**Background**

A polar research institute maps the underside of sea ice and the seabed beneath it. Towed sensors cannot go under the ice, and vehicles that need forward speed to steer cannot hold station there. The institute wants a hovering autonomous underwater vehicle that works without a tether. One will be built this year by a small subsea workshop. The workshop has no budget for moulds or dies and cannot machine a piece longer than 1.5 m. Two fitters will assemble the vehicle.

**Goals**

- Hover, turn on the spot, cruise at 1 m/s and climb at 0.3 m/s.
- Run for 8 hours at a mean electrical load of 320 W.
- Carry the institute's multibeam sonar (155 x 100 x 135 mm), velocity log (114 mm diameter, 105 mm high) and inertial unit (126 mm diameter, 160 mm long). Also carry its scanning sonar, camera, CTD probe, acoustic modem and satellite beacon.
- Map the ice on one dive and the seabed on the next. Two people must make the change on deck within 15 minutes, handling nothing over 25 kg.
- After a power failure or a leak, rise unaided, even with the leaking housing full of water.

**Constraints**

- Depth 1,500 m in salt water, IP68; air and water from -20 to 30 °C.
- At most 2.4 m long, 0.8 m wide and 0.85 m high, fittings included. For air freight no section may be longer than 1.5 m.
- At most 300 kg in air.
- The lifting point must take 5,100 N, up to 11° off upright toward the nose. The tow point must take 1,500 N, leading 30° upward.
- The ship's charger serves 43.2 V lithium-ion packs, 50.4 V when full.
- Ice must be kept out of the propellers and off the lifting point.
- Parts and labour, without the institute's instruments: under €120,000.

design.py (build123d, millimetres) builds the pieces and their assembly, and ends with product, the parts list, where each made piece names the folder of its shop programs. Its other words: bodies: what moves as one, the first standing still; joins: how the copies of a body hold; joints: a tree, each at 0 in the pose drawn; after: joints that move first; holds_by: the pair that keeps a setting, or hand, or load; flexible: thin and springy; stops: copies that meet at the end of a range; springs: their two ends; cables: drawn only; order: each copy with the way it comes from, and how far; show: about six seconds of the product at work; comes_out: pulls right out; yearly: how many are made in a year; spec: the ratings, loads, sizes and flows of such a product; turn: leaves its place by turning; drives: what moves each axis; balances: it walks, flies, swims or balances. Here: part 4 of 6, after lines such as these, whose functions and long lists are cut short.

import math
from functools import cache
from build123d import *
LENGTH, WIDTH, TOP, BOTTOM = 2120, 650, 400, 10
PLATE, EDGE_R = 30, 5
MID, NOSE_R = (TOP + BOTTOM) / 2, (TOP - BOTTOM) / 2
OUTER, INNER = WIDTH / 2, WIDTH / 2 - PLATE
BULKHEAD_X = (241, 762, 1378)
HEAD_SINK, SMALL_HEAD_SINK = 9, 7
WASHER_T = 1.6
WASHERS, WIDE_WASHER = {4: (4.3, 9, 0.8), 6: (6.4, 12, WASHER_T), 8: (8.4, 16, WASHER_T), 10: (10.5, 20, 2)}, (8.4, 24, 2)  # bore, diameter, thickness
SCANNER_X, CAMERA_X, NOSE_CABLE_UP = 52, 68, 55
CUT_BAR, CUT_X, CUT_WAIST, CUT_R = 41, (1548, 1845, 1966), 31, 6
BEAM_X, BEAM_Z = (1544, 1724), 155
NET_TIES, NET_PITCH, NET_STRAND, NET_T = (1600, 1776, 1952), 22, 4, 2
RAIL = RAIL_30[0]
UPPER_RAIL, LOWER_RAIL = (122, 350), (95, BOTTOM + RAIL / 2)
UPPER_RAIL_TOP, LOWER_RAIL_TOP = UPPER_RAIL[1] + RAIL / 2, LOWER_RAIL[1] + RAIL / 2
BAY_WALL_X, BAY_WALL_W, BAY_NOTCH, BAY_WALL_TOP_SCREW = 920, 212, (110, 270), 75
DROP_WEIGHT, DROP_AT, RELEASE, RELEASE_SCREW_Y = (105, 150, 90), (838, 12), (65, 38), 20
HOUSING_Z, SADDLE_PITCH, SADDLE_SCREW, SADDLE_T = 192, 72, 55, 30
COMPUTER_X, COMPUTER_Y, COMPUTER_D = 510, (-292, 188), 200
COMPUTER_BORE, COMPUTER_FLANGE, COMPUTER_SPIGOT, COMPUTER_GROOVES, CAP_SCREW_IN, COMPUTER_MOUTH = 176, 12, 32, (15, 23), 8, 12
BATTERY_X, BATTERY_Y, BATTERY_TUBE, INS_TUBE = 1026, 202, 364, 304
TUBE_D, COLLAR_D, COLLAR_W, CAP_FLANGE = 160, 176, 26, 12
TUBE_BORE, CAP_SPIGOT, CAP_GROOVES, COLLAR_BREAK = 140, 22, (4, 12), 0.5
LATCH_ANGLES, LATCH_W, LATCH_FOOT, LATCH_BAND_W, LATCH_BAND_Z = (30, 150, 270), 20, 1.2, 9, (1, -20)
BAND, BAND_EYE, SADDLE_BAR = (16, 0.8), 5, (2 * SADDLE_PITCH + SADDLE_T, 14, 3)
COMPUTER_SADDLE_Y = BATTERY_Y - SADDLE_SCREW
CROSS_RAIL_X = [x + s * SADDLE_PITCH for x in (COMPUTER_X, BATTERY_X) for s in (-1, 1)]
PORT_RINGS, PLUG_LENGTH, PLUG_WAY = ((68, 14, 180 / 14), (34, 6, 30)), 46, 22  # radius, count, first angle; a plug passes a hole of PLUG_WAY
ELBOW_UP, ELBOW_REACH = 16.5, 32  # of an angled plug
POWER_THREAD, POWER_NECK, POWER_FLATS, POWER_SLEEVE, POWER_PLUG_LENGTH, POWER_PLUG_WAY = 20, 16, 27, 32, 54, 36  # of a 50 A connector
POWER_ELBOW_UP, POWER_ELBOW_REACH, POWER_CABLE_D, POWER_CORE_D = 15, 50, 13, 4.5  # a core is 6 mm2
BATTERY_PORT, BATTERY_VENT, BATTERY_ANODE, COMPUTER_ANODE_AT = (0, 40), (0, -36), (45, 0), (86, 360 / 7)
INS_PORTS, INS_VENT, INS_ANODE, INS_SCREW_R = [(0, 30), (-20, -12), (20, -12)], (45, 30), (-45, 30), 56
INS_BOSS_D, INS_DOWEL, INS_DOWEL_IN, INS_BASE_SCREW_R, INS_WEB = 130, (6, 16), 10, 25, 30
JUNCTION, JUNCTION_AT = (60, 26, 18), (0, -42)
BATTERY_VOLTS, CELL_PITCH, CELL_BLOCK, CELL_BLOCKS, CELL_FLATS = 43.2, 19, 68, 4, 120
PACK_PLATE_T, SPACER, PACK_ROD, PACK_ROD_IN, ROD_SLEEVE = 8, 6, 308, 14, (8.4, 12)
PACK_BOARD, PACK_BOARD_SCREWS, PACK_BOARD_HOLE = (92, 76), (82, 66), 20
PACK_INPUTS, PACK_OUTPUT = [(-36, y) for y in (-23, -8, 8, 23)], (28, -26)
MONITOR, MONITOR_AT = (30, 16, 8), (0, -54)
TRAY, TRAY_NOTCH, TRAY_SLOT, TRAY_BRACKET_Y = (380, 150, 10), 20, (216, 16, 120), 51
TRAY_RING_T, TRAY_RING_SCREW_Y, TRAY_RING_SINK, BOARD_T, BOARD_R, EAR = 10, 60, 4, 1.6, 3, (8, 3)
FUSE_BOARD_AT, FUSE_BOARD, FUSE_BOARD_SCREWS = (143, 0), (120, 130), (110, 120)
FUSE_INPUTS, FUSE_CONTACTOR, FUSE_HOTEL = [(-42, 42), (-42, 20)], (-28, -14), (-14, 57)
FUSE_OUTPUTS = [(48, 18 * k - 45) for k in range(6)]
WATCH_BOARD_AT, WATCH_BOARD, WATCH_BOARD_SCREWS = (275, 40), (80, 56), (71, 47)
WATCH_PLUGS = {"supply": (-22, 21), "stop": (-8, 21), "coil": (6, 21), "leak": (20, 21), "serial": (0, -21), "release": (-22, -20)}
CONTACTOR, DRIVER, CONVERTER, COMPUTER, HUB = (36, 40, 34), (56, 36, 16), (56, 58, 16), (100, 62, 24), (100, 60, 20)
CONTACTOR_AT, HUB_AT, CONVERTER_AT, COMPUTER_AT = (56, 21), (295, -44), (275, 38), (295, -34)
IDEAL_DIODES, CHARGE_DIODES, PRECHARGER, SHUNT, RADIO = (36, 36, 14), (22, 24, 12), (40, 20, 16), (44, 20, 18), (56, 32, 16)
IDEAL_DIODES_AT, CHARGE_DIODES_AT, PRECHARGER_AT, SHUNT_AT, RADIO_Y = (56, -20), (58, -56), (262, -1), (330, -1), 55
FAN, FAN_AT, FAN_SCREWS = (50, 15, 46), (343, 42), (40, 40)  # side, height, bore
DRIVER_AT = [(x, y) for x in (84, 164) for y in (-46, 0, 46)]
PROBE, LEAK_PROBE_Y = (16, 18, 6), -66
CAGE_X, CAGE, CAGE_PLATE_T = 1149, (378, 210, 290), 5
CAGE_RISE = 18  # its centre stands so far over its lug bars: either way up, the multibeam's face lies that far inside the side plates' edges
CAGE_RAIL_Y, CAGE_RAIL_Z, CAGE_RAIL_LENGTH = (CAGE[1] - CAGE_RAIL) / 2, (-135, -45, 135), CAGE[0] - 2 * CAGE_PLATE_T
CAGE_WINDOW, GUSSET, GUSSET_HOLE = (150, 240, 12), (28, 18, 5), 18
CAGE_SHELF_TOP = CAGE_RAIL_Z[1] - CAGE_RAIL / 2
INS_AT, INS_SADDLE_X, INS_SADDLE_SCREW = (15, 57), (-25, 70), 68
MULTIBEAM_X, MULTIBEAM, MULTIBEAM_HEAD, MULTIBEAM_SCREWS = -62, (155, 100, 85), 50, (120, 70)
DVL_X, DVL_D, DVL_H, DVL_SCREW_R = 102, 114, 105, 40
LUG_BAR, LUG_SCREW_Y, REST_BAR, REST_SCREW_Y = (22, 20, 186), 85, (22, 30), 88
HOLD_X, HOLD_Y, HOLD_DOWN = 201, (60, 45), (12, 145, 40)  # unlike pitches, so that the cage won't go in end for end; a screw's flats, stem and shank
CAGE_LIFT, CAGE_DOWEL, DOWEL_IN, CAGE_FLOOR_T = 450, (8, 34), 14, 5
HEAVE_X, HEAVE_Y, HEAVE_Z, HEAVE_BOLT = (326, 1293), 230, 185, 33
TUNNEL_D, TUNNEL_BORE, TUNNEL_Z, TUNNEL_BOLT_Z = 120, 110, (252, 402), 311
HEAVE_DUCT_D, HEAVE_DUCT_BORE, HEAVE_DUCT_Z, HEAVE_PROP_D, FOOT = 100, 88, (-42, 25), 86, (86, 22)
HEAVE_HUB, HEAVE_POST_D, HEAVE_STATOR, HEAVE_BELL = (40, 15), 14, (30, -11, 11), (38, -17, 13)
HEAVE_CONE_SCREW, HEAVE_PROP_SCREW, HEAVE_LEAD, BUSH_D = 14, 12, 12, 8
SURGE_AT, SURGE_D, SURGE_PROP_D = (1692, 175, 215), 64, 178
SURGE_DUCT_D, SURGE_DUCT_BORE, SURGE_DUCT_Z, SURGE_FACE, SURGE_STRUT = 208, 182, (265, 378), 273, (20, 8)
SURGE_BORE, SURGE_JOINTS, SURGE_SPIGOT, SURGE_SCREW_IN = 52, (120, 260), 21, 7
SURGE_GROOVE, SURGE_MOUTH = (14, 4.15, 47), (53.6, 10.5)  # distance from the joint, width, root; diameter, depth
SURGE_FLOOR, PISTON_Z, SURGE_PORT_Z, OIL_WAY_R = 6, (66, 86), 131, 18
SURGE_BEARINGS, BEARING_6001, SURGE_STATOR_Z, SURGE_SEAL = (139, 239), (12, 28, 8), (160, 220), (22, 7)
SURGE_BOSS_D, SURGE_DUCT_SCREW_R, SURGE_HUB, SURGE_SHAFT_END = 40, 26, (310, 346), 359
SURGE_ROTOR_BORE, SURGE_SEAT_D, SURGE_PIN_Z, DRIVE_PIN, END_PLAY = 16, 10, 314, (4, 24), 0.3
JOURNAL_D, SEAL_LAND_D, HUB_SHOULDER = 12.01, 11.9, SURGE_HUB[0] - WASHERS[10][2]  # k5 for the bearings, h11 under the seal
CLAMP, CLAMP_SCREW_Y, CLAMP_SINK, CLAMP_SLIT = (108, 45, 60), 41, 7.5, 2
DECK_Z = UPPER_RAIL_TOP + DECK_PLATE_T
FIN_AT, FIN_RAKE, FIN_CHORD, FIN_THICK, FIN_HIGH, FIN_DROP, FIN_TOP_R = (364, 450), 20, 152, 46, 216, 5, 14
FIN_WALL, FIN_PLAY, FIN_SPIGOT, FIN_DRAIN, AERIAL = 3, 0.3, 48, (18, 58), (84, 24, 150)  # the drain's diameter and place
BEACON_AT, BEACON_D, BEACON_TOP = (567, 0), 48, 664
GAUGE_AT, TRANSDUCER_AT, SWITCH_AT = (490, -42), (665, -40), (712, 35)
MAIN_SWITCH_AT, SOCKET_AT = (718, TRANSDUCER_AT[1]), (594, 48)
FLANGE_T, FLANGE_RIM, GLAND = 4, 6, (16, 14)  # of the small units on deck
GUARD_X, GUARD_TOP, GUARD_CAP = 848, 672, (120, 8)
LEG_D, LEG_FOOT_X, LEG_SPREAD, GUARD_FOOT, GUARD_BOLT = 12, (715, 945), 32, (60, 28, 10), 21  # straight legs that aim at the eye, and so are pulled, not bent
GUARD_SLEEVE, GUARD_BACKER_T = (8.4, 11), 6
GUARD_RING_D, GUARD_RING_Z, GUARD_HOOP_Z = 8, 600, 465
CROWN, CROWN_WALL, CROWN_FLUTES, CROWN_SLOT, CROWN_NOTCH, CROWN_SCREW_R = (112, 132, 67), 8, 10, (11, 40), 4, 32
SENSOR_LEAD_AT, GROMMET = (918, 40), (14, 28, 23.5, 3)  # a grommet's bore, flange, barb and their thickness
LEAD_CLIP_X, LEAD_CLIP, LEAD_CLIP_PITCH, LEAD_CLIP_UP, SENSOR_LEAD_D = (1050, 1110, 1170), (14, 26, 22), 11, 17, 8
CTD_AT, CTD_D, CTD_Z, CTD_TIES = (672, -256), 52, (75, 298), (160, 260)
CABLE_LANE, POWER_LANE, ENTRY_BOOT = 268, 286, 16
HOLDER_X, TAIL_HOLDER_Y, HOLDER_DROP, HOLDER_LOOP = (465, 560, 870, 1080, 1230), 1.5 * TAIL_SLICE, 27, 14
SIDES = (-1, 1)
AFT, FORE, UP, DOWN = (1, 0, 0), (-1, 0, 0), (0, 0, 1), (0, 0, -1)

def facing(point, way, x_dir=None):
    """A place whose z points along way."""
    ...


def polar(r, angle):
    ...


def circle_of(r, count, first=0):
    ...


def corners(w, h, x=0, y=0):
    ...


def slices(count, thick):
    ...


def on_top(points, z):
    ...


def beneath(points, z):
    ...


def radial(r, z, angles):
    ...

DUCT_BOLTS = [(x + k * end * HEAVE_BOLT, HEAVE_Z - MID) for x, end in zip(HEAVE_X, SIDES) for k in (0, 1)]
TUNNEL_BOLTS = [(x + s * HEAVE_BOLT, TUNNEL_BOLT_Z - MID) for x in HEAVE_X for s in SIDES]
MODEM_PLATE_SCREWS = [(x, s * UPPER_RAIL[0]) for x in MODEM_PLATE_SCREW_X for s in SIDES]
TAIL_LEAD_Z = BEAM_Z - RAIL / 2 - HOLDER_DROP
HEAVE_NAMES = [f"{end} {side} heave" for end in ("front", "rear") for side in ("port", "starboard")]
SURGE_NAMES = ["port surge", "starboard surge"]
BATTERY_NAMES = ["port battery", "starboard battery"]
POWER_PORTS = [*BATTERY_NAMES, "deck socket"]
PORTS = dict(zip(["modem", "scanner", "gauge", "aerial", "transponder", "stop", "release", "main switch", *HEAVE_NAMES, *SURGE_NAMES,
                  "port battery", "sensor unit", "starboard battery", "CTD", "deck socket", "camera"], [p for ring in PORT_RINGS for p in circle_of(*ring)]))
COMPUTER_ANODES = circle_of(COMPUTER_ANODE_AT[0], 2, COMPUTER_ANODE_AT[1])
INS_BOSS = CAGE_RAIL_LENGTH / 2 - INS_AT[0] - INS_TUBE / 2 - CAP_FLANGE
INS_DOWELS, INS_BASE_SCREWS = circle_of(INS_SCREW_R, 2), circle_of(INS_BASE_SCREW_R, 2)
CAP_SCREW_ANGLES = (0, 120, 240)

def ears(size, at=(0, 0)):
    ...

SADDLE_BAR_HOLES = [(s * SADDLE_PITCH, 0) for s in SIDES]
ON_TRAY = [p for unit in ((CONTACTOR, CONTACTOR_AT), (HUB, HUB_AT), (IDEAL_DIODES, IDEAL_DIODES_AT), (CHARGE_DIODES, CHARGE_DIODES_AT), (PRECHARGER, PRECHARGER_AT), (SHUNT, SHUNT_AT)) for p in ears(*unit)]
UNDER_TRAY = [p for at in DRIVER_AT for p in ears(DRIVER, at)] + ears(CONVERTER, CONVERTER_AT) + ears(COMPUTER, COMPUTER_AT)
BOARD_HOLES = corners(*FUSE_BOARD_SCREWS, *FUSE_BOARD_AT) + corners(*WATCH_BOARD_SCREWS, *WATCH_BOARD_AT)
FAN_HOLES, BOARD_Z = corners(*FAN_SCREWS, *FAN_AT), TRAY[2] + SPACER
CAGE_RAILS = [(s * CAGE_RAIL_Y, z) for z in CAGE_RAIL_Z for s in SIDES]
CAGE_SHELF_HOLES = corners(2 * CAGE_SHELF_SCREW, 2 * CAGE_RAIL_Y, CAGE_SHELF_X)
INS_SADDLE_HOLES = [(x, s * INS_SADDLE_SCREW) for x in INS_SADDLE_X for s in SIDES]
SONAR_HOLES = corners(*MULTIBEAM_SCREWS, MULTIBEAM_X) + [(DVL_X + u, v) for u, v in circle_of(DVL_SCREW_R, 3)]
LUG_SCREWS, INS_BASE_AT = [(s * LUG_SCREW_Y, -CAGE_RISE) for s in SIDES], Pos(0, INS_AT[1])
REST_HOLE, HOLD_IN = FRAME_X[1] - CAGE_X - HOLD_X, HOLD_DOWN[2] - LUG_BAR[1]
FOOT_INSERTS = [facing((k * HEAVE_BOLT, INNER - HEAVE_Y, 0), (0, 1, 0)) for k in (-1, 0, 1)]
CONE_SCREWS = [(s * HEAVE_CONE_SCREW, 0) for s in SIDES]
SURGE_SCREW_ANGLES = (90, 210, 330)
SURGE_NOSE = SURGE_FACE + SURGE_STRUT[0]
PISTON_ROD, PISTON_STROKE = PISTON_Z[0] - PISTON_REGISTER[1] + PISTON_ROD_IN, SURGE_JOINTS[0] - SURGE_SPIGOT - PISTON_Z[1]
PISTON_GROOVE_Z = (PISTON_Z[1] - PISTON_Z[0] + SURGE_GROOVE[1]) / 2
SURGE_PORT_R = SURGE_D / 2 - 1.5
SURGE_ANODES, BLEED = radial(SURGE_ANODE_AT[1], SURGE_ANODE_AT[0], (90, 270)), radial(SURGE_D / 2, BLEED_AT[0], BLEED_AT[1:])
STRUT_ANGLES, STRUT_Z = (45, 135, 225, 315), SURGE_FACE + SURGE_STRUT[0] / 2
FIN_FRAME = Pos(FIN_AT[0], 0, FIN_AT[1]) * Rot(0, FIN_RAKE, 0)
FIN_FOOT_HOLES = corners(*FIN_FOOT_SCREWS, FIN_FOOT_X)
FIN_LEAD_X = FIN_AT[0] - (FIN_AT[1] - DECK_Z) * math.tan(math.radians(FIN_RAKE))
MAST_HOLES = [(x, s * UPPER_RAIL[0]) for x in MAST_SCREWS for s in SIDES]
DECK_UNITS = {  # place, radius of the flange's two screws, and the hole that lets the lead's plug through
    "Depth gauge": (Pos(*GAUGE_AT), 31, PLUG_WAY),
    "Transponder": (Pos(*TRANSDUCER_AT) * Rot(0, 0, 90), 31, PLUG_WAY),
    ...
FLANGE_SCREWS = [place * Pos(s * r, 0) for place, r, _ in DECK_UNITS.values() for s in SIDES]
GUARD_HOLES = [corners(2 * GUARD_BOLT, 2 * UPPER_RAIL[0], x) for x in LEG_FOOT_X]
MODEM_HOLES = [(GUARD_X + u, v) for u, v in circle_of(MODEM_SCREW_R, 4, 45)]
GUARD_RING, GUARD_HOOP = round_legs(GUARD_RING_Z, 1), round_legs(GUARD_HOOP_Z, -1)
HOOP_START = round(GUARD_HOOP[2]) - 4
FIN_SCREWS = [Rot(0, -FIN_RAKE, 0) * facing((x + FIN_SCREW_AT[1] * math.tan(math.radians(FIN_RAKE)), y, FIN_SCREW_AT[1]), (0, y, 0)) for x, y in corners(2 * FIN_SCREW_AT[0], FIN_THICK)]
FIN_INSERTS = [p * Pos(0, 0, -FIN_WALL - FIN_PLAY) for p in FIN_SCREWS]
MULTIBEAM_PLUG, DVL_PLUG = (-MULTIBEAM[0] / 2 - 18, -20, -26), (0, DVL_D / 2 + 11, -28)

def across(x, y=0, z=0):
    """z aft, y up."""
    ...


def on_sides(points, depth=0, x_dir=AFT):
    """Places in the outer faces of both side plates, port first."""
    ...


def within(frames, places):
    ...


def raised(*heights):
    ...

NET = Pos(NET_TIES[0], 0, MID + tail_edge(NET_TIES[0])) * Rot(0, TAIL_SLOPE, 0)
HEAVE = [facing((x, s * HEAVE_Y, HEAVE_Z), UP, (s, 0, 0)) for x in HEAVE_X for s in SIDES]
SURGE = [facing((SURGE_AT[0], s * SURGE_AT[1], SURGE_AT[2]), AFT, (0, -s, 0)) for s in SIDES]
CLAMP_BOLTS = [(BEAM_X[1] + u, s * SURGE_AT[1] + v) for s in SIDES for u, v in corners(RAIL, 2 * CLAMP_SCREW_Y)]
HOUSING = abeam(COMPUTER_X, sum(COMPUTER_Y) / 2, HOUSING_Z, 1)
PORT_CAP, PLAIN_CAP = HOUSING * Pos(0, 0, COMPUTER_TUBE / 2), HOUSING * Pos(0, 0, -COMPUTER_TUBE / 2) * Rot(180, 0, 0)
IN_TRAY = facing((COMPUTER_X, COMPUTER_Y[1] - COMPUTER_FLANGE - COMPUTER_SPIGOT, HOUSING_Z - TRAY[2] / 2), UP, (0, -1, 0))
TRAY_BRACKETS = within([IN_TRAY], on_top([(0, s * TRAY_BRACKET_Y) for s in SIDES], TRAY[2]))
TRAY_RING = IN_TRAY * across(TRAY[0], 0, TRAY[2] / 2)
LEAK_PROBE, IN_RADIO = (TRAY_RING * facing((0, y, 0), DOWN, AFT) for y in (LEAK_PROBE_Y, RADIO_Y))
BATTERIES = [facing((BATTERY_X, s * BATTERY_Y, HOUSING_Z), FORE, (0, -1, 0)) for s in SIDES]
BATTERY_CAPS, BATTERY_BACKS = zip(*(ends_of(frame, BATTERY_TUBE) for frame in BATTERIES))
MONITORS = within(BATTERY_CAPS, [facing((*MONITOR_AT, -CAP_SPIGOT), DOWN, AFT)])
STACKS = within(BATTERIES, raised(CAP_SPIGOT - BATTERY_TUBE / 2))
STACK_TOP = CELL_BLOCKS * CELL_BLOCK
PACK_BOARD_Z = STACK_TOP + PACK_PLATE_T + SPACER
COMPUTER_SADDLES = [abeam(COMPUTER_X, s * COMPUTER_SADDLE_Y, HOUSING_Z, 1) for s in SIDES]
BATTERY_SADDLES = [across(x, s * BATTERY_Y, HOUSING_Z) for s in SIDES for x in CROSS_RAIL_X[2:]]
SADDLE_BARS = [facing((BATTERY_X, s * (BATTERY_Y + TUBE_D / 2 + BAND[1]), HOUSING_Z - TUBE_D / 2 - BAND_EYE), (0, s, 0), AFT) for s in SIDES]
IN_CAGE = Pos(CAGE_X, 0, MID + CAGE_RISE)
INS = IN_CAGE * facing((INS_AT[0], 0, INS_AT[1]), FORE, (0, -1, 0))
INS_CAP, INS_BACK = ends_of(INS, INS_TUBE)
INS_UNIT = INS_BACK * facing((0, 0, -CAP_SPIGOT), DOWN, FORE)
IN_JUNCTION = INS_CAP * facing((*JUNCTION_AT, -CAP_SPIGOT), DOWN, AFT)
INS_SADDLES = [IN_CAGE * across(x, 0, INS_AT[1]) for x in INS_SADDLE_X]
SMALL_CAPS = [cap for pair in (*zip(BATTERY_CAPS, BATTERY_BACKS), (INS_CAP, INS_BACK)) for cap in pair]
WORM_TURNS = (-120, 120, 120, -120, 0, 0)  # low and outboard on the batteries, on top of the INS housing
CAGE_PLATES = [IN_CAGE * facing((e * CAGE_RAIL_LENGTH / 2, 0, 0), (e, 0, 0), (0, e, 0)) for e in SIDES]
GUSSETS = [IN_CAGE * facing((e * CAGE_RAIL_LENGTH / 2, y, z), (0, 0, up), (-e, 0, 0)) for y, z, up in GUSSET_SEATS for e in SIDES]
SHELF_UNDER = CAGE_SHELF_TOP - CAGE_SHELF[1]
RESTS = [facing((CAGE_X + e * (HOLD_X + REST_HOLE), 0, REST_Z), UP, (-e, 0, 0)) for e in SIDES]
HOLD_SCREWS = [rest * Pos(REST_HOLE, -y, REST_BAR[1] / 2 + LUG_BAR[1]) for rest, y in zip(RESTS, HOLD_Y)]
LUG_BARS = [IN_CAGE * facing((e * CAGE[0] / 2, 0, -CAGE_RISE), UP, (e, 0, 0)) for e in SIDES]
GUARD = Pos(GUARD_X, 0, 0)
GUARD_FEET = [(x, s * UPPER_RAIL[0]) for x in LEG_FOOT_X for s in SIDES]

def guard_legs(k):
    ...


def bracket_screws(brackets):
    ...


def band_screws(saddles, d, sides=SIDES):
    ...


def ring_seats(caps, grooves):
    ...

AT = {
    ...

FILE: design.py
    "Net tie": [NET * across(x - NET_TIES[0], s * (OUTER - PLATE / 2), (NET_T - CUT_BAR) / 2) for s in SIDES for x in NET_TIES],
    # Heave thrusters
    "Tunnel": within(HEAVE, raised(TUNNEL_BOLT_Z - HEAVE_Z)),
    "Thruster screw": on_sides(DUCT_BOLTS + TUNNEL_BOLTS, SMALL_HEAD_SINK),
    "Heave duct": HEAVE,
    "Duct insert": [facing((x + k * end * HEAVE_BOLT, s * INNER, HEAVE_Z), (0, s, 0)) for x, end in zip(HEAVE_X, SIDES) for s in SIDES for k in (0, 1)],
    "Tunnel insert": within(within(HEAVE, raised(TUNNEL_BOLT_Z - HEAVE_Z)), FOOT_INSERTS[::2]),
    "Cone insert": within(HEAVE, on_top(CONE_SCREWS, HEAVE_DUCT_Z[1])),
    "Heave stator": HEAVE,
    "Heave rotor": HEAVE,
    "Heave bush": within(HEAVE, [Pos(0, 0, HEAVE_DUCT_Z[1]), facing((0, 0, HEAVE_STATOR[1]), DOWN)]),
    "Shaft collar": within(HEAVE, raised(HEAVE_DUCT_Z[1] + 1.1)),
    "Collar screw": within(HEAVE, radial(5.98, HEAVE_DUCT_Z[1] + 5.1, [0])),
    "Heave cone": within(HEAVE, raised(HEAVE_DUCT_Z[1])),
    "Cone screw": within(HEAVE, on_top(CONE_SCREWS, HEAVE_DUCT_Z[1] + 4)),
    "Right heave propeller": [HEAVE[0], HEAVE[3]],
    "Left heave propeller": [HEAVE[1], HEAVE[2]],
    "Propeller screw": within(HEAVE, beneath([(s * HEAVE_PROP_SCREW, 0) for s in SIDES], HEAVE_BELL[1] - 4)),
    # Surge thrusters
    "Motor housing": SURGE,
    "Compensator": SURGE,
    "End cap": SURGE,
    "Piston": within(SURGE, raised(PISTON_Z[0])),
    "Piston spring": within(SURGE, raised(SURGE_FLOOR)),
    "Piston rod": within(SURGE, raised(PISTON_ROD)),
    "Piston O-ring": within(SURGE, raised(PISTON_Z[0] + PISTON_GROOVE_Z - SURGE_GROOVE[1] / 2)),
    "Thruster O-ring": within(SURGE, raised(*(z - SURGE_GROOVE[0] - SURGE_GROOVE[1] / 2 for z in SURGE_JOINTS))),
    "Body screw": within(SURGE, [p for z in SURGE_JOINTS for p in radial(SURGE_D / 2, z - SURGE_SCREW_IN, SURGE_SCREW_ANGLES)]),
    "Surge stator": within(SURGE, raised(SURGE_STATOR_Z[0])),
    "Surge rotor": within(SURGE, raised(SURGE_STATOR_Z[0])),
    "Surge shaft": SURGE,
    "Bearing inner ring": within(SURGE, raised(*SURGE_BEARINGS)),
    "Bearing outer ring": within(SURGE, raised(*SURGE_BEARINGS)),
    "Shaft seal": within(SURGE, raised(SURGE_NOSE - SURGE_SEAL[1])),
    "Cable entry": within(SURGE, radial(SURGE_PORT_R, SURGE_PORT_Z, [0])),
    "Oil plug": within(SURGE, radial(SURGE_PORT_R, SURGE_PORT_Z, [180])),
    "Bleed screw": within(SURGE, BLEED),
    "Thruster anode": within(SURGE, SURGE_ANODES),
    "Surge duct": SURGE,
    "Duct spider": SURGE,
    "Spider screw": within(SURGE, on_top(circle_of(SURGE_DUCT_SCREW_R, 4), SURGE_FACE + 6)),
    "Duct screw": within(SURGE, radial(SURGE_DUCT_D / 2, STRUT_Z, STRUT_ANGLES)),
    "Thrust washer": within(SURGE, raised(HUB_SHOULDER)),
    "Drive pin": within(SURGE, radial(-DRIVE_PIN[1] / 2, SURGE_PIN_Z, [0])),
    "Right surge propeller": SURGE[1:],
    "Left surge propeller": SURGE[:1],
    "Propeller washer": within(SURGE, raised(SURGE_HUB[1])),
    "Propeller nut": within(SURGE, raised(SURGE_HUB[1] + WASHER_T)),
    "Thruster clamp": [across(BEAM_X[1], s * SURGE_AT[1], SURGE_AT[2]) for s in SIDES],
    "Clamp screw": on_top(CLAMP_BOLTS, SURGE_AT[2] + CLAMP[1] - CLAMP_SINK),
    # Computer housing
    "Computer saddle": COMPUTER_SADDLES,
    "Battery saddle": BATTERY_SADDLES,
    "Computer liner": COMPUTER_SADDLES,
    "Battery liner": BATTERY_SADDLES,
    "Saddle screw": beneath([(x, s * COMPUTER_SADDLE_Y) for s in SIDES for x in CROSS_RAIL_X[:2]] + [(x, s * BATTERY_Y + u * SADDLE_SCREW) for s in SIDES for x in CROSS_RAIL_X[2:] for u in SIDES], BOTTOM + HEAD_SINK),
    "Computer band": COMPUTER_SADDLES,
    "Tube band": BATTERY_SADDLES + INS_SADDLES,
    "Band screw": band_screws(COMPUTER_SADDLES, COMPUTER_D) + band_screws(BATTERY_SADDLES[:2], TUBE_D, [1]) + band_screws(BATTERY_SADDLES[2:], TUBE_D, [-1]) + band_screws(INS_SADDLES, TUBE_D),
    "Saddle bar": SADDLE_BARS,
    "Bar screw": within(SADDLE_BARS, on_top(SADDLE_BAR_HOLES, SADDLE_BAR[2])),
    "Computer tube": [HOUSING],
    "Connector cap": [PORT_CAP],
    "Plain cap": [PLAIN_CAP],
    "Large O-ring": ring_seats([PORT_CAP, PLAIN_CAP], COMPUTER_GROOVES),
    "Cap screw": within([PORT_CAP, PLAIN_CAP], radial(COMPUTER_D / 2, -CAP_SCREW_IN, CAP_SCREW_ANGLES)),
    "Connector": within([PORT_CAP], on_top([p for name, p in PORTS.items() if name not in ["aerial", *POWER_PORTS]], COMPUTER_FLANGE)),
    "Power connector": within([PORT_CAP], on_top([PORTS[name] for name in POWER_PORTS], COMPUTER_FLANGE)),
    "Coaxial connector": [PORT_CAP * Pos(*PORTS["aerial"], COMPUTER_FLANGE)],
    "Housing anode": within([PORT_CAP], on_top(COMPUTER_ANODES, COMPUTER_FLANGE)) + within(BATTERY_CAPS, on_top([BATTERY_ANODE], CAP_FLANGE)) + [INS_CAP * Pos(*INS_ANODE, CAP_FLANGE)],
    "Vent plug": [PORT_CAP * Pos(0, 0, COMPUTER_FLANGE), INS_CAP * Pos(*INS_VENT, CAP_FLANGE)],
    "Tray": [IN_TRAY],
    "Tray ring": [TRAY_RING],
    "Edge grommet": [IN_TRAY * Pos(TRAY_SLOT[0], 0, 0)],
    "Tray bracket": TRAY_BRACKETS,
    "Tray screw with thread lock": bracket_screws(TRAY_BRACKETS),
    "Tray ring screw": within([TRAY_RING], on_top(circle_of(TRAY_RING_SCREW_Y, 2), TRAY_RING_T - TRAY_RING_SINK)),
    "Standoff": within([IN_TRAY], on_top(BOARD_HOLES, TRAY[2])),
    "Fuse board": [IN_TRAY * Pos(*FUSE_BOARD_AT, BOARD_Z)],
    "Watchdog board": [IN_TRAY * Pos(*WATCH_BOARD_AT, BOARD_Z)],
    "Board screw": within([IN_TRAY], on_top(BOARD_HOLES, BOARD_Z + BOARD_T)),
    "Contactor": [IN_TRAY * Pos(*CONTACTOR_AT, TRAY[2])],
    "Ideal diode unit": [IN_TRAY * Pos(*IDEAL_DIODES_AT, TRAY[2])],
    "Charge diode unit": [IN_TRAY * Pos(*CHARGE_DIODES_AT, TRAY[2])],
    "Precharger": [IN_TRAY * Pos(*PRECHARGER_AT, TRAY[2])],
    "Shunt regulator": [IN_TRAY * Pos(*SHUNT_AT, TRAY[2])],
    "Fan": [IN_TRAY * Pos(*FAN_AT, TRAY[2])],
    "Fan screw": within([IN_TRAY], on_top(FAN_HOLES, TRAY[2] + FAN[1])),
    "Radio": [IN_RADIO],
    "Network hub": [IN_TRAY * Pos(*HUB_AT, TRAY[2])],
    "Motor driver": [IN_TRAY * facing((*p, 0), DOWN, AFT) for p in DRIVER_AT],
    "DC converter": [IN_TRAY * facing((*CONVERTER_AT, 0), DOWN, AFT)],
    "Main computer": [IN_TRAY * facing((*COMPUTER_AT, 0), DOWN, AFT)],
    "Leak probe": [LEAK_PROBE],
    "Module screw": within([IN_TRAY], on_top(ON_TRAY, TRAY[2] + EAR[1]) + beneath(UNDER_TRAY, -EAR[1])),
    "Cap module screw": within(MONITORS, on_top(ears(MONITOR), EAR[1])) + within([IN_JUNCTION], on_top(ears(JUNCTION), EAR[1])),
    "Probe screw": within([LEAK_PROBE], on_top(ears(PROBE), EAR[1])) + within([IN_RADIO], on_top(ears(RADIO), EAR[1])),
    # Batteries
    "Battery tube": BATTERIES,
    "Battery cap": BATTERY_CAPS,
    "Battery connector": within(BATTERY_CAPS, on_top([BATTERY_PORT], CAP_FLANGE)),
    "Relief valve": within(BATTERY_CAPS, on_top([BATTERY_VENT], CAP_FLANGE)),
    "Battery monitor": MONITORS,
    "Blind cap": BATTERY_BACKS,
    "Latch band": within([cap * Rot(0, 0, a) for cap, a in zip(SMALL_CAPS, WORM_TURNS)], raised(*LATCH_BAND_Z)),
    "Small O-ring": ring_seats(SMALL_CAPS, CAP_GROOVES),
    "Latch": within(SMALL_CAPS, [Rot(0, 0, a) for a in LATCH_ANGLES]),
    "Pack rod": within(STACKS, raised(PACK_ROD - PACK_ROD_IN)),
    "Rod sleeve": STACKS,
    "Cell block": within(STACKS, raised(*(k * CELL_BLOCK for k in range(CELL_BLOCKS)))),
    "Pack plate": within(STACKS, raised(STACK_TOP)),
    "Pack nut": within(STACKS, raised(STACK_TOP + PACK_PLATE_T + WASHER_T)),
    "Pack spacer": within(STACKS, on_top(corners(*PACK_BOARD_SCREWS), STACK_TOP + PACK_PLATE_T)),
    "Pack screw": within(STACKS, on_top(corners(*PACK_BOARD_SCREWS), PACK_BOARD_Z + BOARD_T)),
    "Pack board": within(STACKS, raised(PACK_BOARD_Z)),
    # Sensor unit
    "Cage rest": RESTS[:1],
    "Rear cage rest": RESTS[1:],
    "Rest screw": within(RESTS, [facing((HEAD_SINK - PLATE, s * REST_SCREW_Y, 0), FORE) for s in SIDES]),
    "Cage dowel": [rest * Pos(REST_HOLE, y, REST_BAR[1] / 2 - DOWEL_IN) for rest, y in zip(RESTS, HOLD_Y)],
    "Hold-down screw": HOLD_SCREWS,
    "Cage plate": CAGE_PLATES[:1],
    "Rear cage plate": CAGE_PLATES[1:],
    "Cage rail": [IN_CAGE * across(0, y, z) for y, z in CAGE_RAILS],
    "Cage screw": within(CAGE_PLATES, on_top(CAGE_RAILS, CAGE_PLATE_T)),
    "Gusset": GUSSETS,
    "Gusset screw": bracket_screws(GUSSETS),
    "Cage slot nut": within(GUSSETS, [Pos(GUSSET_HOLE, 0, 0)]) + [IN_CAGE * facing((x, y, CAGE_SHELF_TOP), DOWN, AFT) for x, y in CAGE_SHELF_HOLES],
    "Cage shelf": [IN_CAGE * Pos(0, 0, SHELF_UNDER)],
    "Shelf screw": within([IN_CAGE], beneath(CAGE_SHELF_HOLES, SHELF_UNDER)),
    "Cage floor": [IN_CAGE * Pos(DVL_X, 0, CAGE_RAIL_Z[0])],
    "Lug bar": LUG_BARS[:1],
    "Rear lug bar": LUG_BARS[1:],
    "Lug screw": within(CAGE_PLATES, beneath(LUG_SCREWS, 0)),
    "Multibeam sonar": [IN_CAGE * Pos(MULTIBEAM_X, 0, SHELF_UNDER)],
    "Velocity log": [IN_CAGE * Pos(DVL_X, 0, SHELF_UNDER)],
    "Sonar screw": within([IN_CAGE], on_top(SONAR_HOLES, CAGE_SHELF_TOP)),
    "INS saddle": INS_SADDLES,
    "INS saddle screw": within([IN_CAGE], beneath(INS_SADDLE_HOLES, SHELF_UNDER)),
    "INS tube": [INS],
    "INS cap": [INS_CAP],
    "INS base": [INS_BACK],
    "INS dowel": within([INS_BACK], beneath(INS_DOWELS, INS_DOWEL_IN - CAP_SPIGOT) + on_top(INS_DOWELS, CAP_FLANGE + INS_BOSS - INS_DOWEL_IN)),
    "INS base screw": within([CAGE_PLATES[1] * INS_BASE_AT], on_top(INS_BASE_SCREWS, CAGE_PLATE_T)),
    "Sensor junction": [IN_JUNCTION],
    "Inertial unit": [INS_UNIT],
    "INS screw": within([INS_UNIT], on_top(circle_of(INS_SCREW_R, 3, 90), 6)),
    "Angled connector": [INS_CAP * Pos(*p, CAP_FLANGE) * Rot(0, 0, 180 * (p[1] > 0)) for p in INS_PORTS],
    # On deck
    "Mast plate": [Pos(0, 0, UPPER_RAIL_TOP)],
    "Mast screw with thread lock": on_top(MAST_HOLES + MODEM_PLATE_SCREWS, DECK_Z),
    "Mast slot nut": on_top(MAST_HOLES + MODEM_PLATE_SCREWS, UPPER_RAIL_TOP),
    "Antenna foot": [FIN_FRAME],
    "Foot insert": beneath(FIN_FOOT_HOLES, DECK_Z),
    "Fin insert": within([FIN_FRAME], FIN_INSERTS),
    "Antenna fin": [FIN_FRAME],
    "Aerial": [FIN_FRAME * Pos(0, 0, FIN_SPIGOT - 8)],
    "Fin screw": within([FIN_FRAME], FIN_SCREWS),
    "Foot screw": beneath(FIN_FOOT_HOLES, UPPER_RAIL_TOP),
    "Beacon": on_top([BEACON_AT], DECK_Z),
    "Beacon nut": beneath([BEACON_AT], UPPER_RAIL_TOP),
    **{name: [place * Pos(0, 0, DECK_Z)] for name, (place, *_) in DECK_UNITS.items()},
    "Flange screw": within(FLANGE_SCREWS, raised(DECK_Z + FLANGE_T)),
    "Modem plate": [Pos(0, 0, UPPER_RAIL_TOP)],
    "Lead grommet": on_top([SENSOR_LEAD_AT], UPPER_RAIL_TOP),
    "Lead clip": on_top([(x, UPPER_RAIL[0]) for x in LEAD_CLIP_X], UPPER_RAIL_TOP),
    "Modem plate screw": on_top([(BAY_WALL_X, s * BAY_WALL_TOP_SCREW) for s in SIDES], DECK_Z),
    "Acoustic modem": [GUARD * Pos(0, 0, DECK_Z)],
    "Modem screw": beneath(MODEM_HOLES, UPPER_RAIL_TOP),
    "Guard foot": on_top(GUARD_FEET, DECK_Z),
    "Guard leg": guard_legs(0),
    "Rear guard leg": guard_legs(1),
    "Guard ring": [Pos(GUARD_RING[0], 0, GUARD_RING_Z)],
    "Guard hoop": [Pos(GUARD_HOOP[0], 0, GUARD_HOOP_Z) * Rot(0, 0, HOOP_START)],
    "Guard cap": [GUARD * Pos(0, 0, GUARD_TOP - GUARD_CAP[1])],
    "Guard bolt": on_top(sum(GUARD_HOLES, []), DECK_Z + GUARD_FOOT[2]),
    "Guard sleeve": beneath(sum(GUARD_HOLES, []), UPPER_RAIL_TOP),
    "Guard backing bar": on_top(GUARD_FEET, UPPER_RAIL_TOP - RAIL - GUARD_BACKER_T),
    "Guard nut": beneath(sum(GUARD_HOLES, []), UPPER_RAIL_TOP - RAIL - GUARD_BACKER_T - WASHER_T),
    "Lifting crown": [GUARD * Pos(0, 0, GUARD_TOP)],
    "Crown screw": within([GUARD], on_top(circle_of(CROWN_SCREW_R, 2, 90), GUARD_TOP + 4)),
    "Lifting eye": [GUARD * Pos(0, 0, GUARD_TOP)],
    "Lifting eye nut": within([GUARD], beneath([(0, 0)], GUARD_TOP - GUARD_CAP[1])),
    "CTD probe": on_top([CTD_AT], CTD_Z[0]),
    "CTD holder": [Pos(*CTD_AT, z) for z in CTD_TIES],
    "CTD tie": [Pos(*CTD_AT, z) for z in CTD_TIES],
    "CTD screw": [facing((BULKHEAD_X[1] + PLATE / 2 - SMALL_HEAD_SINK, CTD_AT[1], z), AFT) for z in CTD_TIES],
}
WASHERED = {  # thickness, and the heads and nuts that they lie under
    "Large washer": (WASHER_T, "Plate screw", "Rail screw", "Rest screw", "Deck bolt", "Nose screw", "Beam screw", "Clamp screw", "Anode screw", "Mast anode screw", "Keel plate screw", "Trim plate screw", "Tail trim screw", "Bracket nut", "Guard nut", "Pack nut"),
    "Small washer": (WASHER_T, "Thruster screw", "Tail bar screw", "CTD screw"),
    "Pane washer": (WASHERS[4][2], "Pane screw"),
    "Wide washer": (WIDE_WASHER[2], "Foam screw"),
}
AT.update({washer: within([place for screw in screws for place in AT[screw]], raised(-t)) for washer, (t, *screws) in WASHERED.items()})


# ======== Cables

def lead(frame, d, *points, body="frame", finish="black rubber"):
    """A cable along straight runs between points of a frame, with round bends."""
    p = [(frame * Pos(*q)).position for q in points]
    ways = [(b - a).normalized() for a, b in zip(p, p[1:])]
    through = [(p[0], ways[0])]
    for k, (a, b) in enumerate(zip(ways, ways[1:]), 1):
        room = min((p[k + s] - p[k]).length * (0.95 if k + s in (0, len(ways)) else 0.49) for s in SIDES)
        back = min(4 * d * math.tan(math.radians(a.get_angle(b)) / 2), room)
        through += [(p[k] - a * back, a), (p[k] + b * back, b)]
    return {"d": d, "finish": finish, "through": [[body, tuple(at), tuple(way)] for at, way in through + [(p[-1], ways[-1])]]}


def from_port(port, d, x, z, *points):
    """From a plug on the connector cap, aft along the starboard plate to x, then inboard."""
    (u, v), (plug, lane) = PORTS[port], (POWER_PLUG_LENGTH, POWER_LANE) if port in POWER_PORTS else (PLUG_LENGTH, CABLE_LANE)
    start = (COMPUTER_X - u, COMPUTER_Y[1] + plug, HOUSING_Z + v)
    return lead(Pos(), d, start, (start[0], lane, start[2]), (x, lane, z), *points)


def to_battery(side, x, z):
    return (x, side * BATTERY_Y, z), (BATTERY_PLUG[0], side * BATTERY_Y, z), (BATTERY_PLUG[0], side * BATTERY_Y, BATTERY_PLUG[1])


def to_heave(x, side, start):
    """start: where the lead comes level with the gap under the tunnel."""
    y = side * (HEAVE_Y - HEAVE_LEAD)
    return (start[0], side * start[1], HEAVE_Z + 61), (x, y, HEAVE_Z + 61), (x, y, HEAVE_Z + HEAVE_STATOR[2])


def to_surge(side):
    x, y, z = SURGE_AT[0] + SURGE_PORT_Z, side * TAIL_HOLDER_Y, SURGE_AT[2]
    return (1330, y, TAIL_LEAD_Z), (1770, y, TAIL_LEAD_Z), (x, side * 85, TAIL_LEAD_Z), (x, side * 85, z), (x, side * (SURGE_AT[1] - SURGE_PORT_R - 6 - ENTRY_BOOT), z)


def to_gland(port, d, at, z):
    return from_port(port, d, at[0], z, (*at, z), (*at, GLAND_END))


def to_gland_by_slot(port, d, at, x, z, aside=0):
    """Up at x, and along a slot of the mast foam."""
    y, level = at[1] + aside, UPPER_RAIL_TOP - 35
    return from_port(port, d, x, z, (x, y, z), (x, y, level), (*at, level), (*at, GLAND_END))


def in_holders(side, x0, x1, u=0, v=0):
    """A run under an upper rail; u and v place it in the holders' loops."""
    return [(x, side * (UPPER_RAIL[0] + u), UPPER_RAIL_TOP - RAIL - HOLDER_DROP + v) for x in (x0, x1)]


def forward(port, d, x, z, side, u, v, *points):
    """Over the computer housing to the bow."""
    return from_port(port, d, x, z, (x, side * (UPPER_RAIL[0] + u), z), *in_holders(side, HOLDER_X[1] + 14, BOW_TURN_X, u, v), *points)


def at_port(port, aside=0, up=0):
    """Inside the connector cap: the connector's tail, and the first point clear of the cap."""
    u, v = PORTS[port]
    return [(x, aside - u, up + v + TRAY[2] / 2) for x in ((POWER_NECK if port in POWER_PORTS else 13) - COMPUTER_FLANGE - COMPUTER_SPIGOT, 12)]


def drop(b, z):
    return (*b[:2], z), b


def arch(a, b, z):
    return a, (*a[:2], z), *drop(b, z)


def through_slot(a, b, y, above=47, below=-42):
    return a, (*a[:2], above), (TRAY_SLOT[0], y, above), (TRAY_SLOT[0], y, below), *drop(b, below)


def on_board(at, plug):
    return at[0] + plug[0], at[1] + plug[1], BOARD_Z + BOARD_T


def on_unit(at, size, u=0, v=0, under=False):
    return at[0] + u, at[1] + v, -size[2] if under else TRAY[2] + size[2]


def on_hub(k, row):
    return on_unit(HUB_AT, HUB, 16 * k - 40, 20 * row)


def above_pack(*points):
    return [(x, y, PACK_TOP + z) for x, y, z in points]


def from_block(k, angle, pole):
    """One core of a cell block's lead, up beside the cells to its contact on the pack board."""
    a, (x, y) = angle + pole * math.copysign(BLOCK_LEADS_APART / 2, 180 - angle), PACK_INPUTS[k]
    beside, contact = polar(CELL_FLATS / 2 + 4, a), (x - pole * XT30_PITCH / 2, y)
    return 3, (*polar(CELL_FLATS / 2, a), k * CELL_BLOCK + 5), (*beside, k * CELL_BLOCK + 11), *above_pack((*beside, 29), (*contact, 29), (*contact, 0))


def wiring(frame, finish, *runs, body="frame"):
    return [lead(frame, *run, body=body, finish=finish + " plastic") for run in runs]


WATCH = {name: on_board(WATCH_BOARD_AT, plug) for name, plug in WATCH_PLUGS.items()}
GLAND_END, PACK_TOP, BOW_TURN_X = DECK_Z - GLAND[1], PACK_BOARD_Z + BOARD_T, HOLDER_X[0] - 35
BATTERY_PLUG = (BATTERY_X - BATTERY_TUBE / 2 - CAP_FLANGE - POWER_ELBOW_UP, HOUSING_Z + BATTERY_PORT[1] - POWER_ELBOW_REACH)
CORES = [("red", -1), ("black", 1)]  # plus and minus
XT30_PITCH, XT60_PITCH, BLOCK_LEADS_APART = 5, 7.2, 3  # of the plugs' two contacts; degrees round a cell block
BATTERY_LID = BATTERY_TUBE - 2 * CAP_SPIGOT
BATTERY_TAIL, MONITOR_Z, JUNCTION_Z = BATTERY_LID + CAP_SPIGOT + CAP_FLANGE - POWER_NECK, BATTERY_LID - MONITOR[2], -CAP_SPIGOT - JUNCTION[2]
RADIO_X, RADIO_Z = TRAY[0] - RADIO[2], RADIO_Y + TRAY[2] / 2
RELEASE_LEAD_Z = DROP_AT[1] + DROP_WEIGHT[2] + RELEASE[1] / 2
DRIVERS = sorted(DRIVER_AT, key=lambda p: p[1])
INS_PLUG_X = INS_AT[0] - INS_TUBE / 2 - CAP_FLANGE - ELBOW_UP
INS_PLUGS = [(INS_PLUG_X, -u, INS_AT[1] + v + math.copysign(ELBOW_REACH, v)) for u, v in INS_PORTS]

# The sensor lead comes up through the deck ahead of the bay, so that nothing closes on it as the cage rises. Its slack lies doubled in three clips
# on the starboard rail, under the deck's edge; it is pulled out of them for the lift, and pressed in again after it
HANK_Z, (HANK_IN, HANK_OUT) = UPPER_RAIL_TOP + LEAD_CLIP_UP, (UPPER_RAIL[0] + y for y in slices(2, LEAD_CLIP_PITCH))
HANK = [(x, y, HANK_Z) for x, y in ((1010, HANK_OUT), (1288, HANK_OUT), (1288, 70), (1240, 70), (1192, HANK_IN), (1028, HANK_IN))]
TO_INS = [(CAGE_X + INS_PLUG_X, y, z) for y, z in ((60, HANK_Z + 3), (0, HANK_Z + 3), (0, MID + CAGE_RISE + INS_PLUGS[0][2]))]

SENSOR_LEAD = from_port("sensor unit", SENSOR_LEAD_D, 716, 284, (716, SENSOR_LEAD_AT[1], 296), (*SENSOR_LEAD_AT, 296), (*SENSOR_LEAD_AT, TOP - 5), *HANK, *TO_INS)
for spot in SENSOR_LEAD["through"][-3:]:
    spot[0] = "sensor unit"

# Supply rails
#   43.2 V (50.4 V full), 40 A at peak: two batteries of four cell blocks, each block behind its own 15 A fuse, on two cores of 1.5 mm2. Either battery carries the peak alone:
#     its 13 mm cable has two cores of 6 mm2 and a pair for the monitor, and a 50 A connector at each end.
#     The batteries meet in the ideal diode unit, so that neither feeds the other, or a loose lead. From there two red and two black cores of 4 mm2 reach the fuse board.
#   Charge, 50.4 V 20 A: from the deck socket through the charge diodes to both batteries, which stay shut and in place. The socket's pins are dead.
#     The current returns from the batteries' minus, at the ideal diode unit, by a black lead of its own. Both charge leads are 4 mm2.
#   Thruster bus, 43.2 V, 36 A at peak: from the fuse board to the contactor and back by two cores of 6 mm2, then through six 15 A fuses to six motor drivers of 15 A.
#     The precharger fills the bus through 47 ohms before it lets the contactor close. The shunt regulator, on a surge driver's terminals, takes up what braked propellers give back.
#   12 V, 12.5 A: the DC converter, behind a 7.5 A fuse and turned on by the main switch, feeds computer, hub, fan, watchdog board, contactor coil and ballast release.
#   5 V, 20 mA: the watchdog board's own regulator. Each of that board's six leads has a keyed plug that fits no other socket.
# Motors: each driver feeds its thruster through one connector: three phases for heave (5 A, speed from back EMF), three phases and Hall lines for surge (8 A).
#   The drivers take their commands from the computer by CAN. No thruster has a brake.
# Sensors: the hub gives switched 12 V and a data line to modem, scanning sonar, CTD, depth gauge, transponder, camera, radio and sensor unit, and data alone to the deck socket's tether.
#   The aerial's coaxial lead goes to the radio. In the INS housing the junction shares the lead among inertial unit, velocity log and multibeam sonar, and senses a leak.
#   Each battery's monitor reports volts, cell temperature and leak to the hub, on spare pins of its plug. The beacon has its own cells.
# Stop: the magnetic stop switch lies in series with the precharger and the contactor's coil; the contactor's auxiliary contact tells the hub that it has opened.
#   On a leak or a lost heartbeat the watchdog board cuts the thrusters and the release's 12 V, as flat batteries do too: the drop weight falls, and the vehicle floats up.
CABLES = [
    from_port("port battery", POWER_CABLE_D, 715, 110, *to_battery(-1, 715, 110)),
    from_port("starboard battery", POWER_CABLE_D, 680, 130, *to_battery(1, 735, 130)),
    *[forward(port, 5, 604, 262, s, 4, 0, (BOW_TURN_X - 12, s * 126, 276), *to_heave(HEAVE_X[0], s, (BOW_TURN_X - 12, HEAVE_Y - HEAVE_LEAD))) for port, s in zip(HEAVE_NAMES[:2], SIDES)],
    *[from_port(port, 5, 728, 286, (728, s * 130, 286), *in_holders(s, 830, HOLDER_X[-1] + 25, 1, 4), *to_heave(HEAVE_X[1], s, (HEAVE_X[1], 120))) for port, s in zip(HEAVE_NAMES[2:], SIDES)],
    *[from_port(port, 8, 722, 270, (722, s * 124, 270), *in_holders(s, 830, HOLDER_X[-1] + 35, 0, -2.7), *to_surge(s)) for port, s in zip(SURGE_NAMES, SIDES)],
    SENSOR_LEAD,
    from_port("modem", 6, 736, 278, (736, 0, 278), (GUARD_X, 0, 300), (GUARD_X, 0, DECK_Z - 26)),
    forward("aerial", 6, 604, 294, 1, -2, 3.1, (BOW_TURN_X, 0, DECK_Z - 57), (FIN_LEAD_X - 57 * math.tan(math.radians(FIN_RAKE)), 0, DECK_Z - 57), tuple(AT["Aerial"][0].position)),
    forward("scanner", 6, 608, 286, 1, -2, -3.1, (BOW_TURN_X, 0, 280), (300, 0, MID + NOSE_CABLE_UP), (100, 0, MID + NOSE_CABLE_UP), (SCANNER_X, 25, MID + NOSE_CABLE_UP), (SCANNER_X, 25, MID + 28)),
    forward("camera", 6, 609, 248, -1, -2, 0, (BOW_TURN_X, -7, 272), (385, -7, 266), (320, 0, MID - NOSE_CABLE_UP), (CAMERA_X + 30, 0, MID - NOSE_CABLE_UP)),
    from_port("CTD", 6, CTD_AT[0] - 7, 120, *[(CTD_AT[0] - 7, y, z) for y, z in ((-135, 120), (-175, 50), (CTD_AT[1], 50), (CTD_AT[1], CTD_Z[0]))]),
    from_port("release", 5, 690, 150, (690, 0, 150), (740, 0, 150), (770, 0, RELEASE_LEAD_Z), (DROP_AT[0] - RELEASE[0] / 2, 0, RELEASE_LEAD_Z)),
    to_gland_by_slot("gauge", 6, GAUGE_AT, 446, 284),
    to_gland_by_slot("transponder", 6, TRANSDUCER_AT, 738, 258, -9),
    to_gland("stop", 6, SWITCH_AT, 250),
    to_gland("main switch", 5, MAIN_SWITCH_AT, 240),
    to_gland("deck socket", POWER_CABLE_D, SOCKET_AT, 278),
    # In the surge thrusters, through an oil way: three phases and the Hall lines
    *[lead(frame, 1.5, (SURGE_PORT_R - 4, v, SURGE_PORT_Z + u - 0.7), (OIL_WAY_R + u, v, SURGE_PORT_Z + u - 0.7), (OIL_WAY_R + u, v, SURGE_STATOR_Z[0] - 7), finish="blue plastic") for frame in SURGE for u, v in corners(1.5, 1.5)],
    # In the sensor unit; a turn of slack lets the cap come off
    lead(IN_CAGE, 6, (MULTIBEAM_X + MULTIBEAM_PLUG[0], MULTIBEAM_PLUG[1], SHELF_UNDER + MULTIBEAM_PLUG[2]), (MULTIBEAM_X + MULTIBEAM_PLUG[0], MULTIBEAM_PLUG[1], -55), (*INS_PLUGS[2][:2], -20), INS_PLUGS[2], body="sensor unit"),
    lead(IN_CAGE, 6, (DVL_X - 12, DVL_PLUG[1], SHELF_UNDER + DVL_PLUG[2]), (INS_PLUG_X, DVL_PLUG[1], SHELF_UNDER + DVL_PLUG[2]), (*INS_PLUGS[1][:2], -25), INS_PLUGS[1], body="sensor unit"),
    *wiring(INS_CAP, "grey", *[(4, *arch((x, y, CAP_FLANGE - 13), (x or -7, JUNCTION_AT[1], JUNCTION_Z), -58)) for x, y in INS_PORTS],
            (4, *drop((7, JUNCTION_AT[1], JUNCTION_Z), -68)[::-1], *[(*polar(58, 90 * k), -72 - 7 * k) for k in range(4)], *drop((0, 0, CAP_SPIGOT + 160 - INS_TUBE), -98)), body="sensor unit"),
    # In the batteries; the leads to the cap lie in loops, so that it can be laid beside the tube
    *[cable for stack in STACKS for colour, s in CORES for cable in wiring(stack, colour, *[from_block(k, a, s) for k, a in enumerate((214, 206, 154, 146))])],
    *[cable for stack in STACKS for colour, s in CORES for cable in wiring(
        stack, colour, (POWER_CORE_D, *above_pack(*[(x + 2.5 * s, y, z) for x, y, z in ((*PACK_OUTPUT, 4), (PACK_OUTPUT[0], 34, 5), (56, 34, 17), (56, -30, 17), (0, -30, 17), (*BATTERY_PORT, 17))]),
                        (BATTERY_PORT[0] + 2.5 * s, BATTERY_PORT[1], BATTERY_TAIL)))],
    *[cable for stack in STACKS for cable in wiring(
        stack, "grey", (2, (12, MONITOR_AT[1], MONITOR_Z), *above_pack((12, MONITOR_AT[1], 10), (50, -38, 10), (64, 0, 10), (*polar(CELL_FLATS / 2 + 4, 30), 10)), (*polar(CELL_FLATS / 2 + 4, 30), 11), (*polar(CELL_FLATS / 2, 30), 5)),
        (2, (6.5, MONITOR_AT[1] + MONITOR[1] / 2, MONITOR_Z + 2), (6.5, BATTERY_PORT[1], MONITOR_Z + 2), (6.5, BATTERY_PORT[1], BATTERY_TAIL)))],
    # On the tray: power
    *[cable for colour, u in CORES for cable in wiring(
        IN_TRAY, colour, *[(POWER_CORE_D, *at_port(port, 2.5 * u), (22, 0.8 * at_port(port, 3 * u)[0][1], 62), *drop(on_unit(IDEAL_DIODES_AT, IDEAL_DIODES, -3, 10 * s + 2.5 * u), 62)) for port, s in zip(BATTERY_NAMES, SIDES)])],
    *[cable for colour, u in CORES for cable in wiring(
        IN_TRAY, colour, *[(4, *arch(on_unit(IDEAL_DIODES_AT, IDEAL_DIODES, 12 - u * XT60_PITCH / 2, -10 * s), on_board(FUSE_BOARD_AT, (x - u * XT60_PITCH / 2, y)), 53)) for (x, y), s in zip(FUSE_INPUTS, SIDES)])],
    *wiring(IN_TRAY, "red",
            (4, *at_port("deck socket"), (30, -81, -14), (24, -76, 40), *drop(on_unit(CHARGE_DIODES_AT, CHARGE_DIODES, -6, -4), 44)),
            *[(3, *arch(on_unit(CHARGE_DIODES_AT, CHARGE_DIODES, 6, 5 * s), on_unit(IDEAL_DIODES_AT, IDEAL_DIODES, 4, 10 * s), 42)) for s in SIDES],
            *[(POWER_CORE_D, *arch(on_board(FUSE_BOARD_AT, (FUSE_CONTACTOR[0], FUSE_CONTACTOR[1] + s * XT60_PITCH / 2)), on_unit(CONTACTOR_AT, CONTACTOR, 0, s * XT60_PITCH / 2 - 12), z)) for s, z in zip(SIDES, (68, 60))],
            (2, *arch(on_unit(PRECHARGER_AT, PRECHARGER, -14), on_unit(CONTACTOR_AT, CONTACTOR, 10, -8), 76)),
            *[(4, *through_slot(on_board(FUSE_BOARD_AT, plug), on_unit(at, DRIVER, 18, under=True), plug[1], 52)) for plug, at in zip(FUSE_OUTPUTS, DRIVERS)],
            (3, *through_slot(on_unit(SHUNT_AT, SHUNT, -12), on_unit(DRIVERS[1], DRIVER, 24, 8, True), -18, 58)),
            (3, *through_slot(on_board(FUSE_BOARD_AT, FUSE_HOTEL), on_unit(CONVERTER_AT, CONVERTER, -18, 10, True), 54)),
            (3, *arch(on_unit(CONVERTER_AT, CONVERTER, 18, -16, True), on_unit(COMPUTER_AT, COMPUTER, 30, 18, True), -42)),
            (3, *through_slot(on_hub(0, 1), on_unit(CONVERTER_AT, CONVERTER, 18, 0, True), 0)),
            (3, *through_slot(WATCH["supply"], on_unit(CONVERTER_AT, CONVERTER, 18, 16, True), 36)),
            (2, *through_slot((FAN_AT[0] - FAN[0] / 2 + 1, FAN_AT[1] - 12, TRAY[2] + FAN[1]), on_unit(CONVERTER_AT, CONVERTER, 18, 8, True), 31)),
            (3, *at_port("release"), (40, 62, 50), (200, 40, 60), *drop(WATCH["release"], 56))),
    *wiring(IN_TRAY, "black", (4, at_port("deck socket", -4.5)[0], (10, -4.5, -29), (12, -81, -20), (18, -76, 40), *drop(on_unit(IDEAL_DIODES_AT, IDEAL_DIODES, -12), 52))),
    *wiring(IN_TRAY, "blue", *[(5, *at_port(port), (36, 0.8 * at_port(port)[0][1], -46), *drop(on_unit(at, DRIVER, -16, under=True), -46)) for port, at in zip((HEAVE_NAMES + SURGE_NAMES)[::-1], DRIVERS)]),
    # On the tray: signals; the leads to the hub's sensors carry their 12 V too
    *wiring(IN_TRAY, "yellow",
            (3, *arch(WATCH["coil"], on_unit(PRECHARGER_AT, PRECHARGER, 12), 50)),
            (3, *arch(on_unit(PRECHARGER_AT, PRECHARGER), on_unit(CONTACTOR_AT, CONTACTOR, 0, 10), 66)),
            (2, *arch(on_unit(CONTACTOR_AT, CONTACTOR, 10, 10), on_hub(1, 1), 72)),
            (3, *at_port("stop"), (40, 44, 62), (WATCH["stop"][0], 44, 60), *drop(WATCH["stop"], 44)),
            (2, *at_port("main switch"), (40, 68, -26), *drop(on_unit(CONVERTER_AT, CONVERTER, -18, 22, True), -28)),
            (2, *through_slot(WATCH["leak"], (TRAY[0] - PROBE[2] / 2, 0, TRAY[2] / 2 + LEAK_PROBE_Y + PROBE[1] / 2), 22, 42, -36))),
    *wiring(IN_TRAY, "black", (3, *at_port("aerial"), (300, 0, 78), (340, 0, RADIO_Z), (RADIO_X, 0, RADIO_Z))),
    *wiring(IN_TRAY, "grey",
            (3, *arch(WATCH["serial"], on_hub(3, 1), 47)),
            (4, (RADIO_X, -18, RADIO_Z), *drop(on_hub(5, 1), RADIO_Z)),
            (4, *through_slot(on_hub(0, -1), on_unit(COMPUTER_AT, COMPUTER, -36, -15, True), -54, 48, -44)),
            *[(2, *arch(on_unit(at, DRIVER, 0, 8, True), on_unit(COMPUTER_AT, COMPUTER, -42, 4 * k, True), -36)) for k, at in enumerate(DRIVER_AT)],
            *[(4, *at_port(port), (42, at_port(port)[0][1], max(at_port(port)[0][2], 50)), (100, 0.5 * at_port(port)[0][1], 72), *drop(on_hub(k, 0), 62)) for k, port in enumerate(("modem", "scanner", "gauge", "transponder", "sensor unit"))],
            *[(2, *at_port(port, 0, 5), (24, 0.5 * at_port(port)[0][1], 74), *drop(on_hub(k, -1), 52)) for k, port in enumerate(BATTERY_NAMES, 1)],
            *[(4, *at_port(port, 0, -4.5 * (port in POWER_PORTS)), (36, at_port(port)[0][1], -58), (TRAY_SLOT[0], y, -56), (TRAY_SLOT[0], y, 54), *drop(hub, 54)) for port, hub, y in (("CTD", on_hub(4, 1), 18), ("deck socket", on_hub(3, -1), 4), ("camera", on_hub(5, 0), -36))]),
]


# ======== Order of assembly

def copies(name, *numbers):
    return [f"{name}-{n}" for n in numbers or range(1, len(AT[name]) + 1)]


def share(name, k, of):
    """The copies that belong to the k-th of several equal units."""
    each = len(AT[name]) // of
    return copies(name, *range(k * each + 1, (k + 1) * each + 1))


def place_of(copy):
    name, _, number = copy.rpartition("-")
    return AT[name][int(number) - 1]


def put(names, way=None, travel=60):
    return [{"put": names, **({"from": tuple(way), "travel": travel} if way else {})}]


def singly(names, way, travel=60):
    return [step for name in names for step in put([name], way, travel)]


def fit(names, travel=60, axis=UP):
    """Puts copies in along an axis of their own; those that come the same way share a step."""
    ways = {}
    for name in names:
        place = place_of(name)
        ways.setdefault(tuple(round(v, 4) + 0.0 for v in (place * Pos(*axis)).position - place.position), []).append(name)
    return [step for way, some in ways.items() for step in put(some, way, travel)]


WASHER_UNDER = {screw: washer for name, (_, *screws) in WASHERED.items() for screw, washer in zip((copy for screw in screws for copy in copies(screw)), copies(name))}


def bolt(screws, travel=60):
    return fit([WASHER_UNDER[screw] for screw in screws], travel) + fit(screws, travel)


def via(names, *moves):
    return [{"put": names, "path": [list(move) for move in moves]}]


def wrap(names, how):
    """Ties are drawn tight in place. Bands are opened and laid round, and edge strip is pushed on: "wound" stands for that"""
    return [{"put": names, "in_place": how}]


def group(name, steps, way, travel):
    return [{"group": name, "steps": steps}] + put(["@" + name], way, travel)


def athwart(side):
    return 0, side, 0


HEAVE_PROPELLERS = ["Right heave propeller-1", "Left heave propeller-1", "Left heave propeller-2", "Right heave propeller-2"]
SURGE_PROPELLERS = ["Left surge propeller-1", "Right surge propeller-1"]
PISTON_NAMES = ["port piston", "starboard piston"]
CAGE_RESTS, SMALL_BACKS = ["Cage rest-1", "Rear cage rest-1"], copies("Blind cap") + ["INS base-1"]
GUARD_LEGS = copies("Guard leg") + copies("Rear guard leg")


def heave_steps(k):
    def own(name):
        return share(name, k, 4)
    return (put(own("Heave duct")) + fit(own("Duct insert") + own("Cone insert")) + put(own("Heave stator"), DOWN) + fit(own("Heave bush")) + put(own("Heave rotor"), DOWN, 90) + put(own("Shaft collar"), UP) + fit(own("Collar screw"), 15) + put(own("Heave cone"), UP)
            + fit(own("Cone screw")) + put([HEAVE_PROPELLERS[k]], DOWN) + fit(own("Propeller screw")))
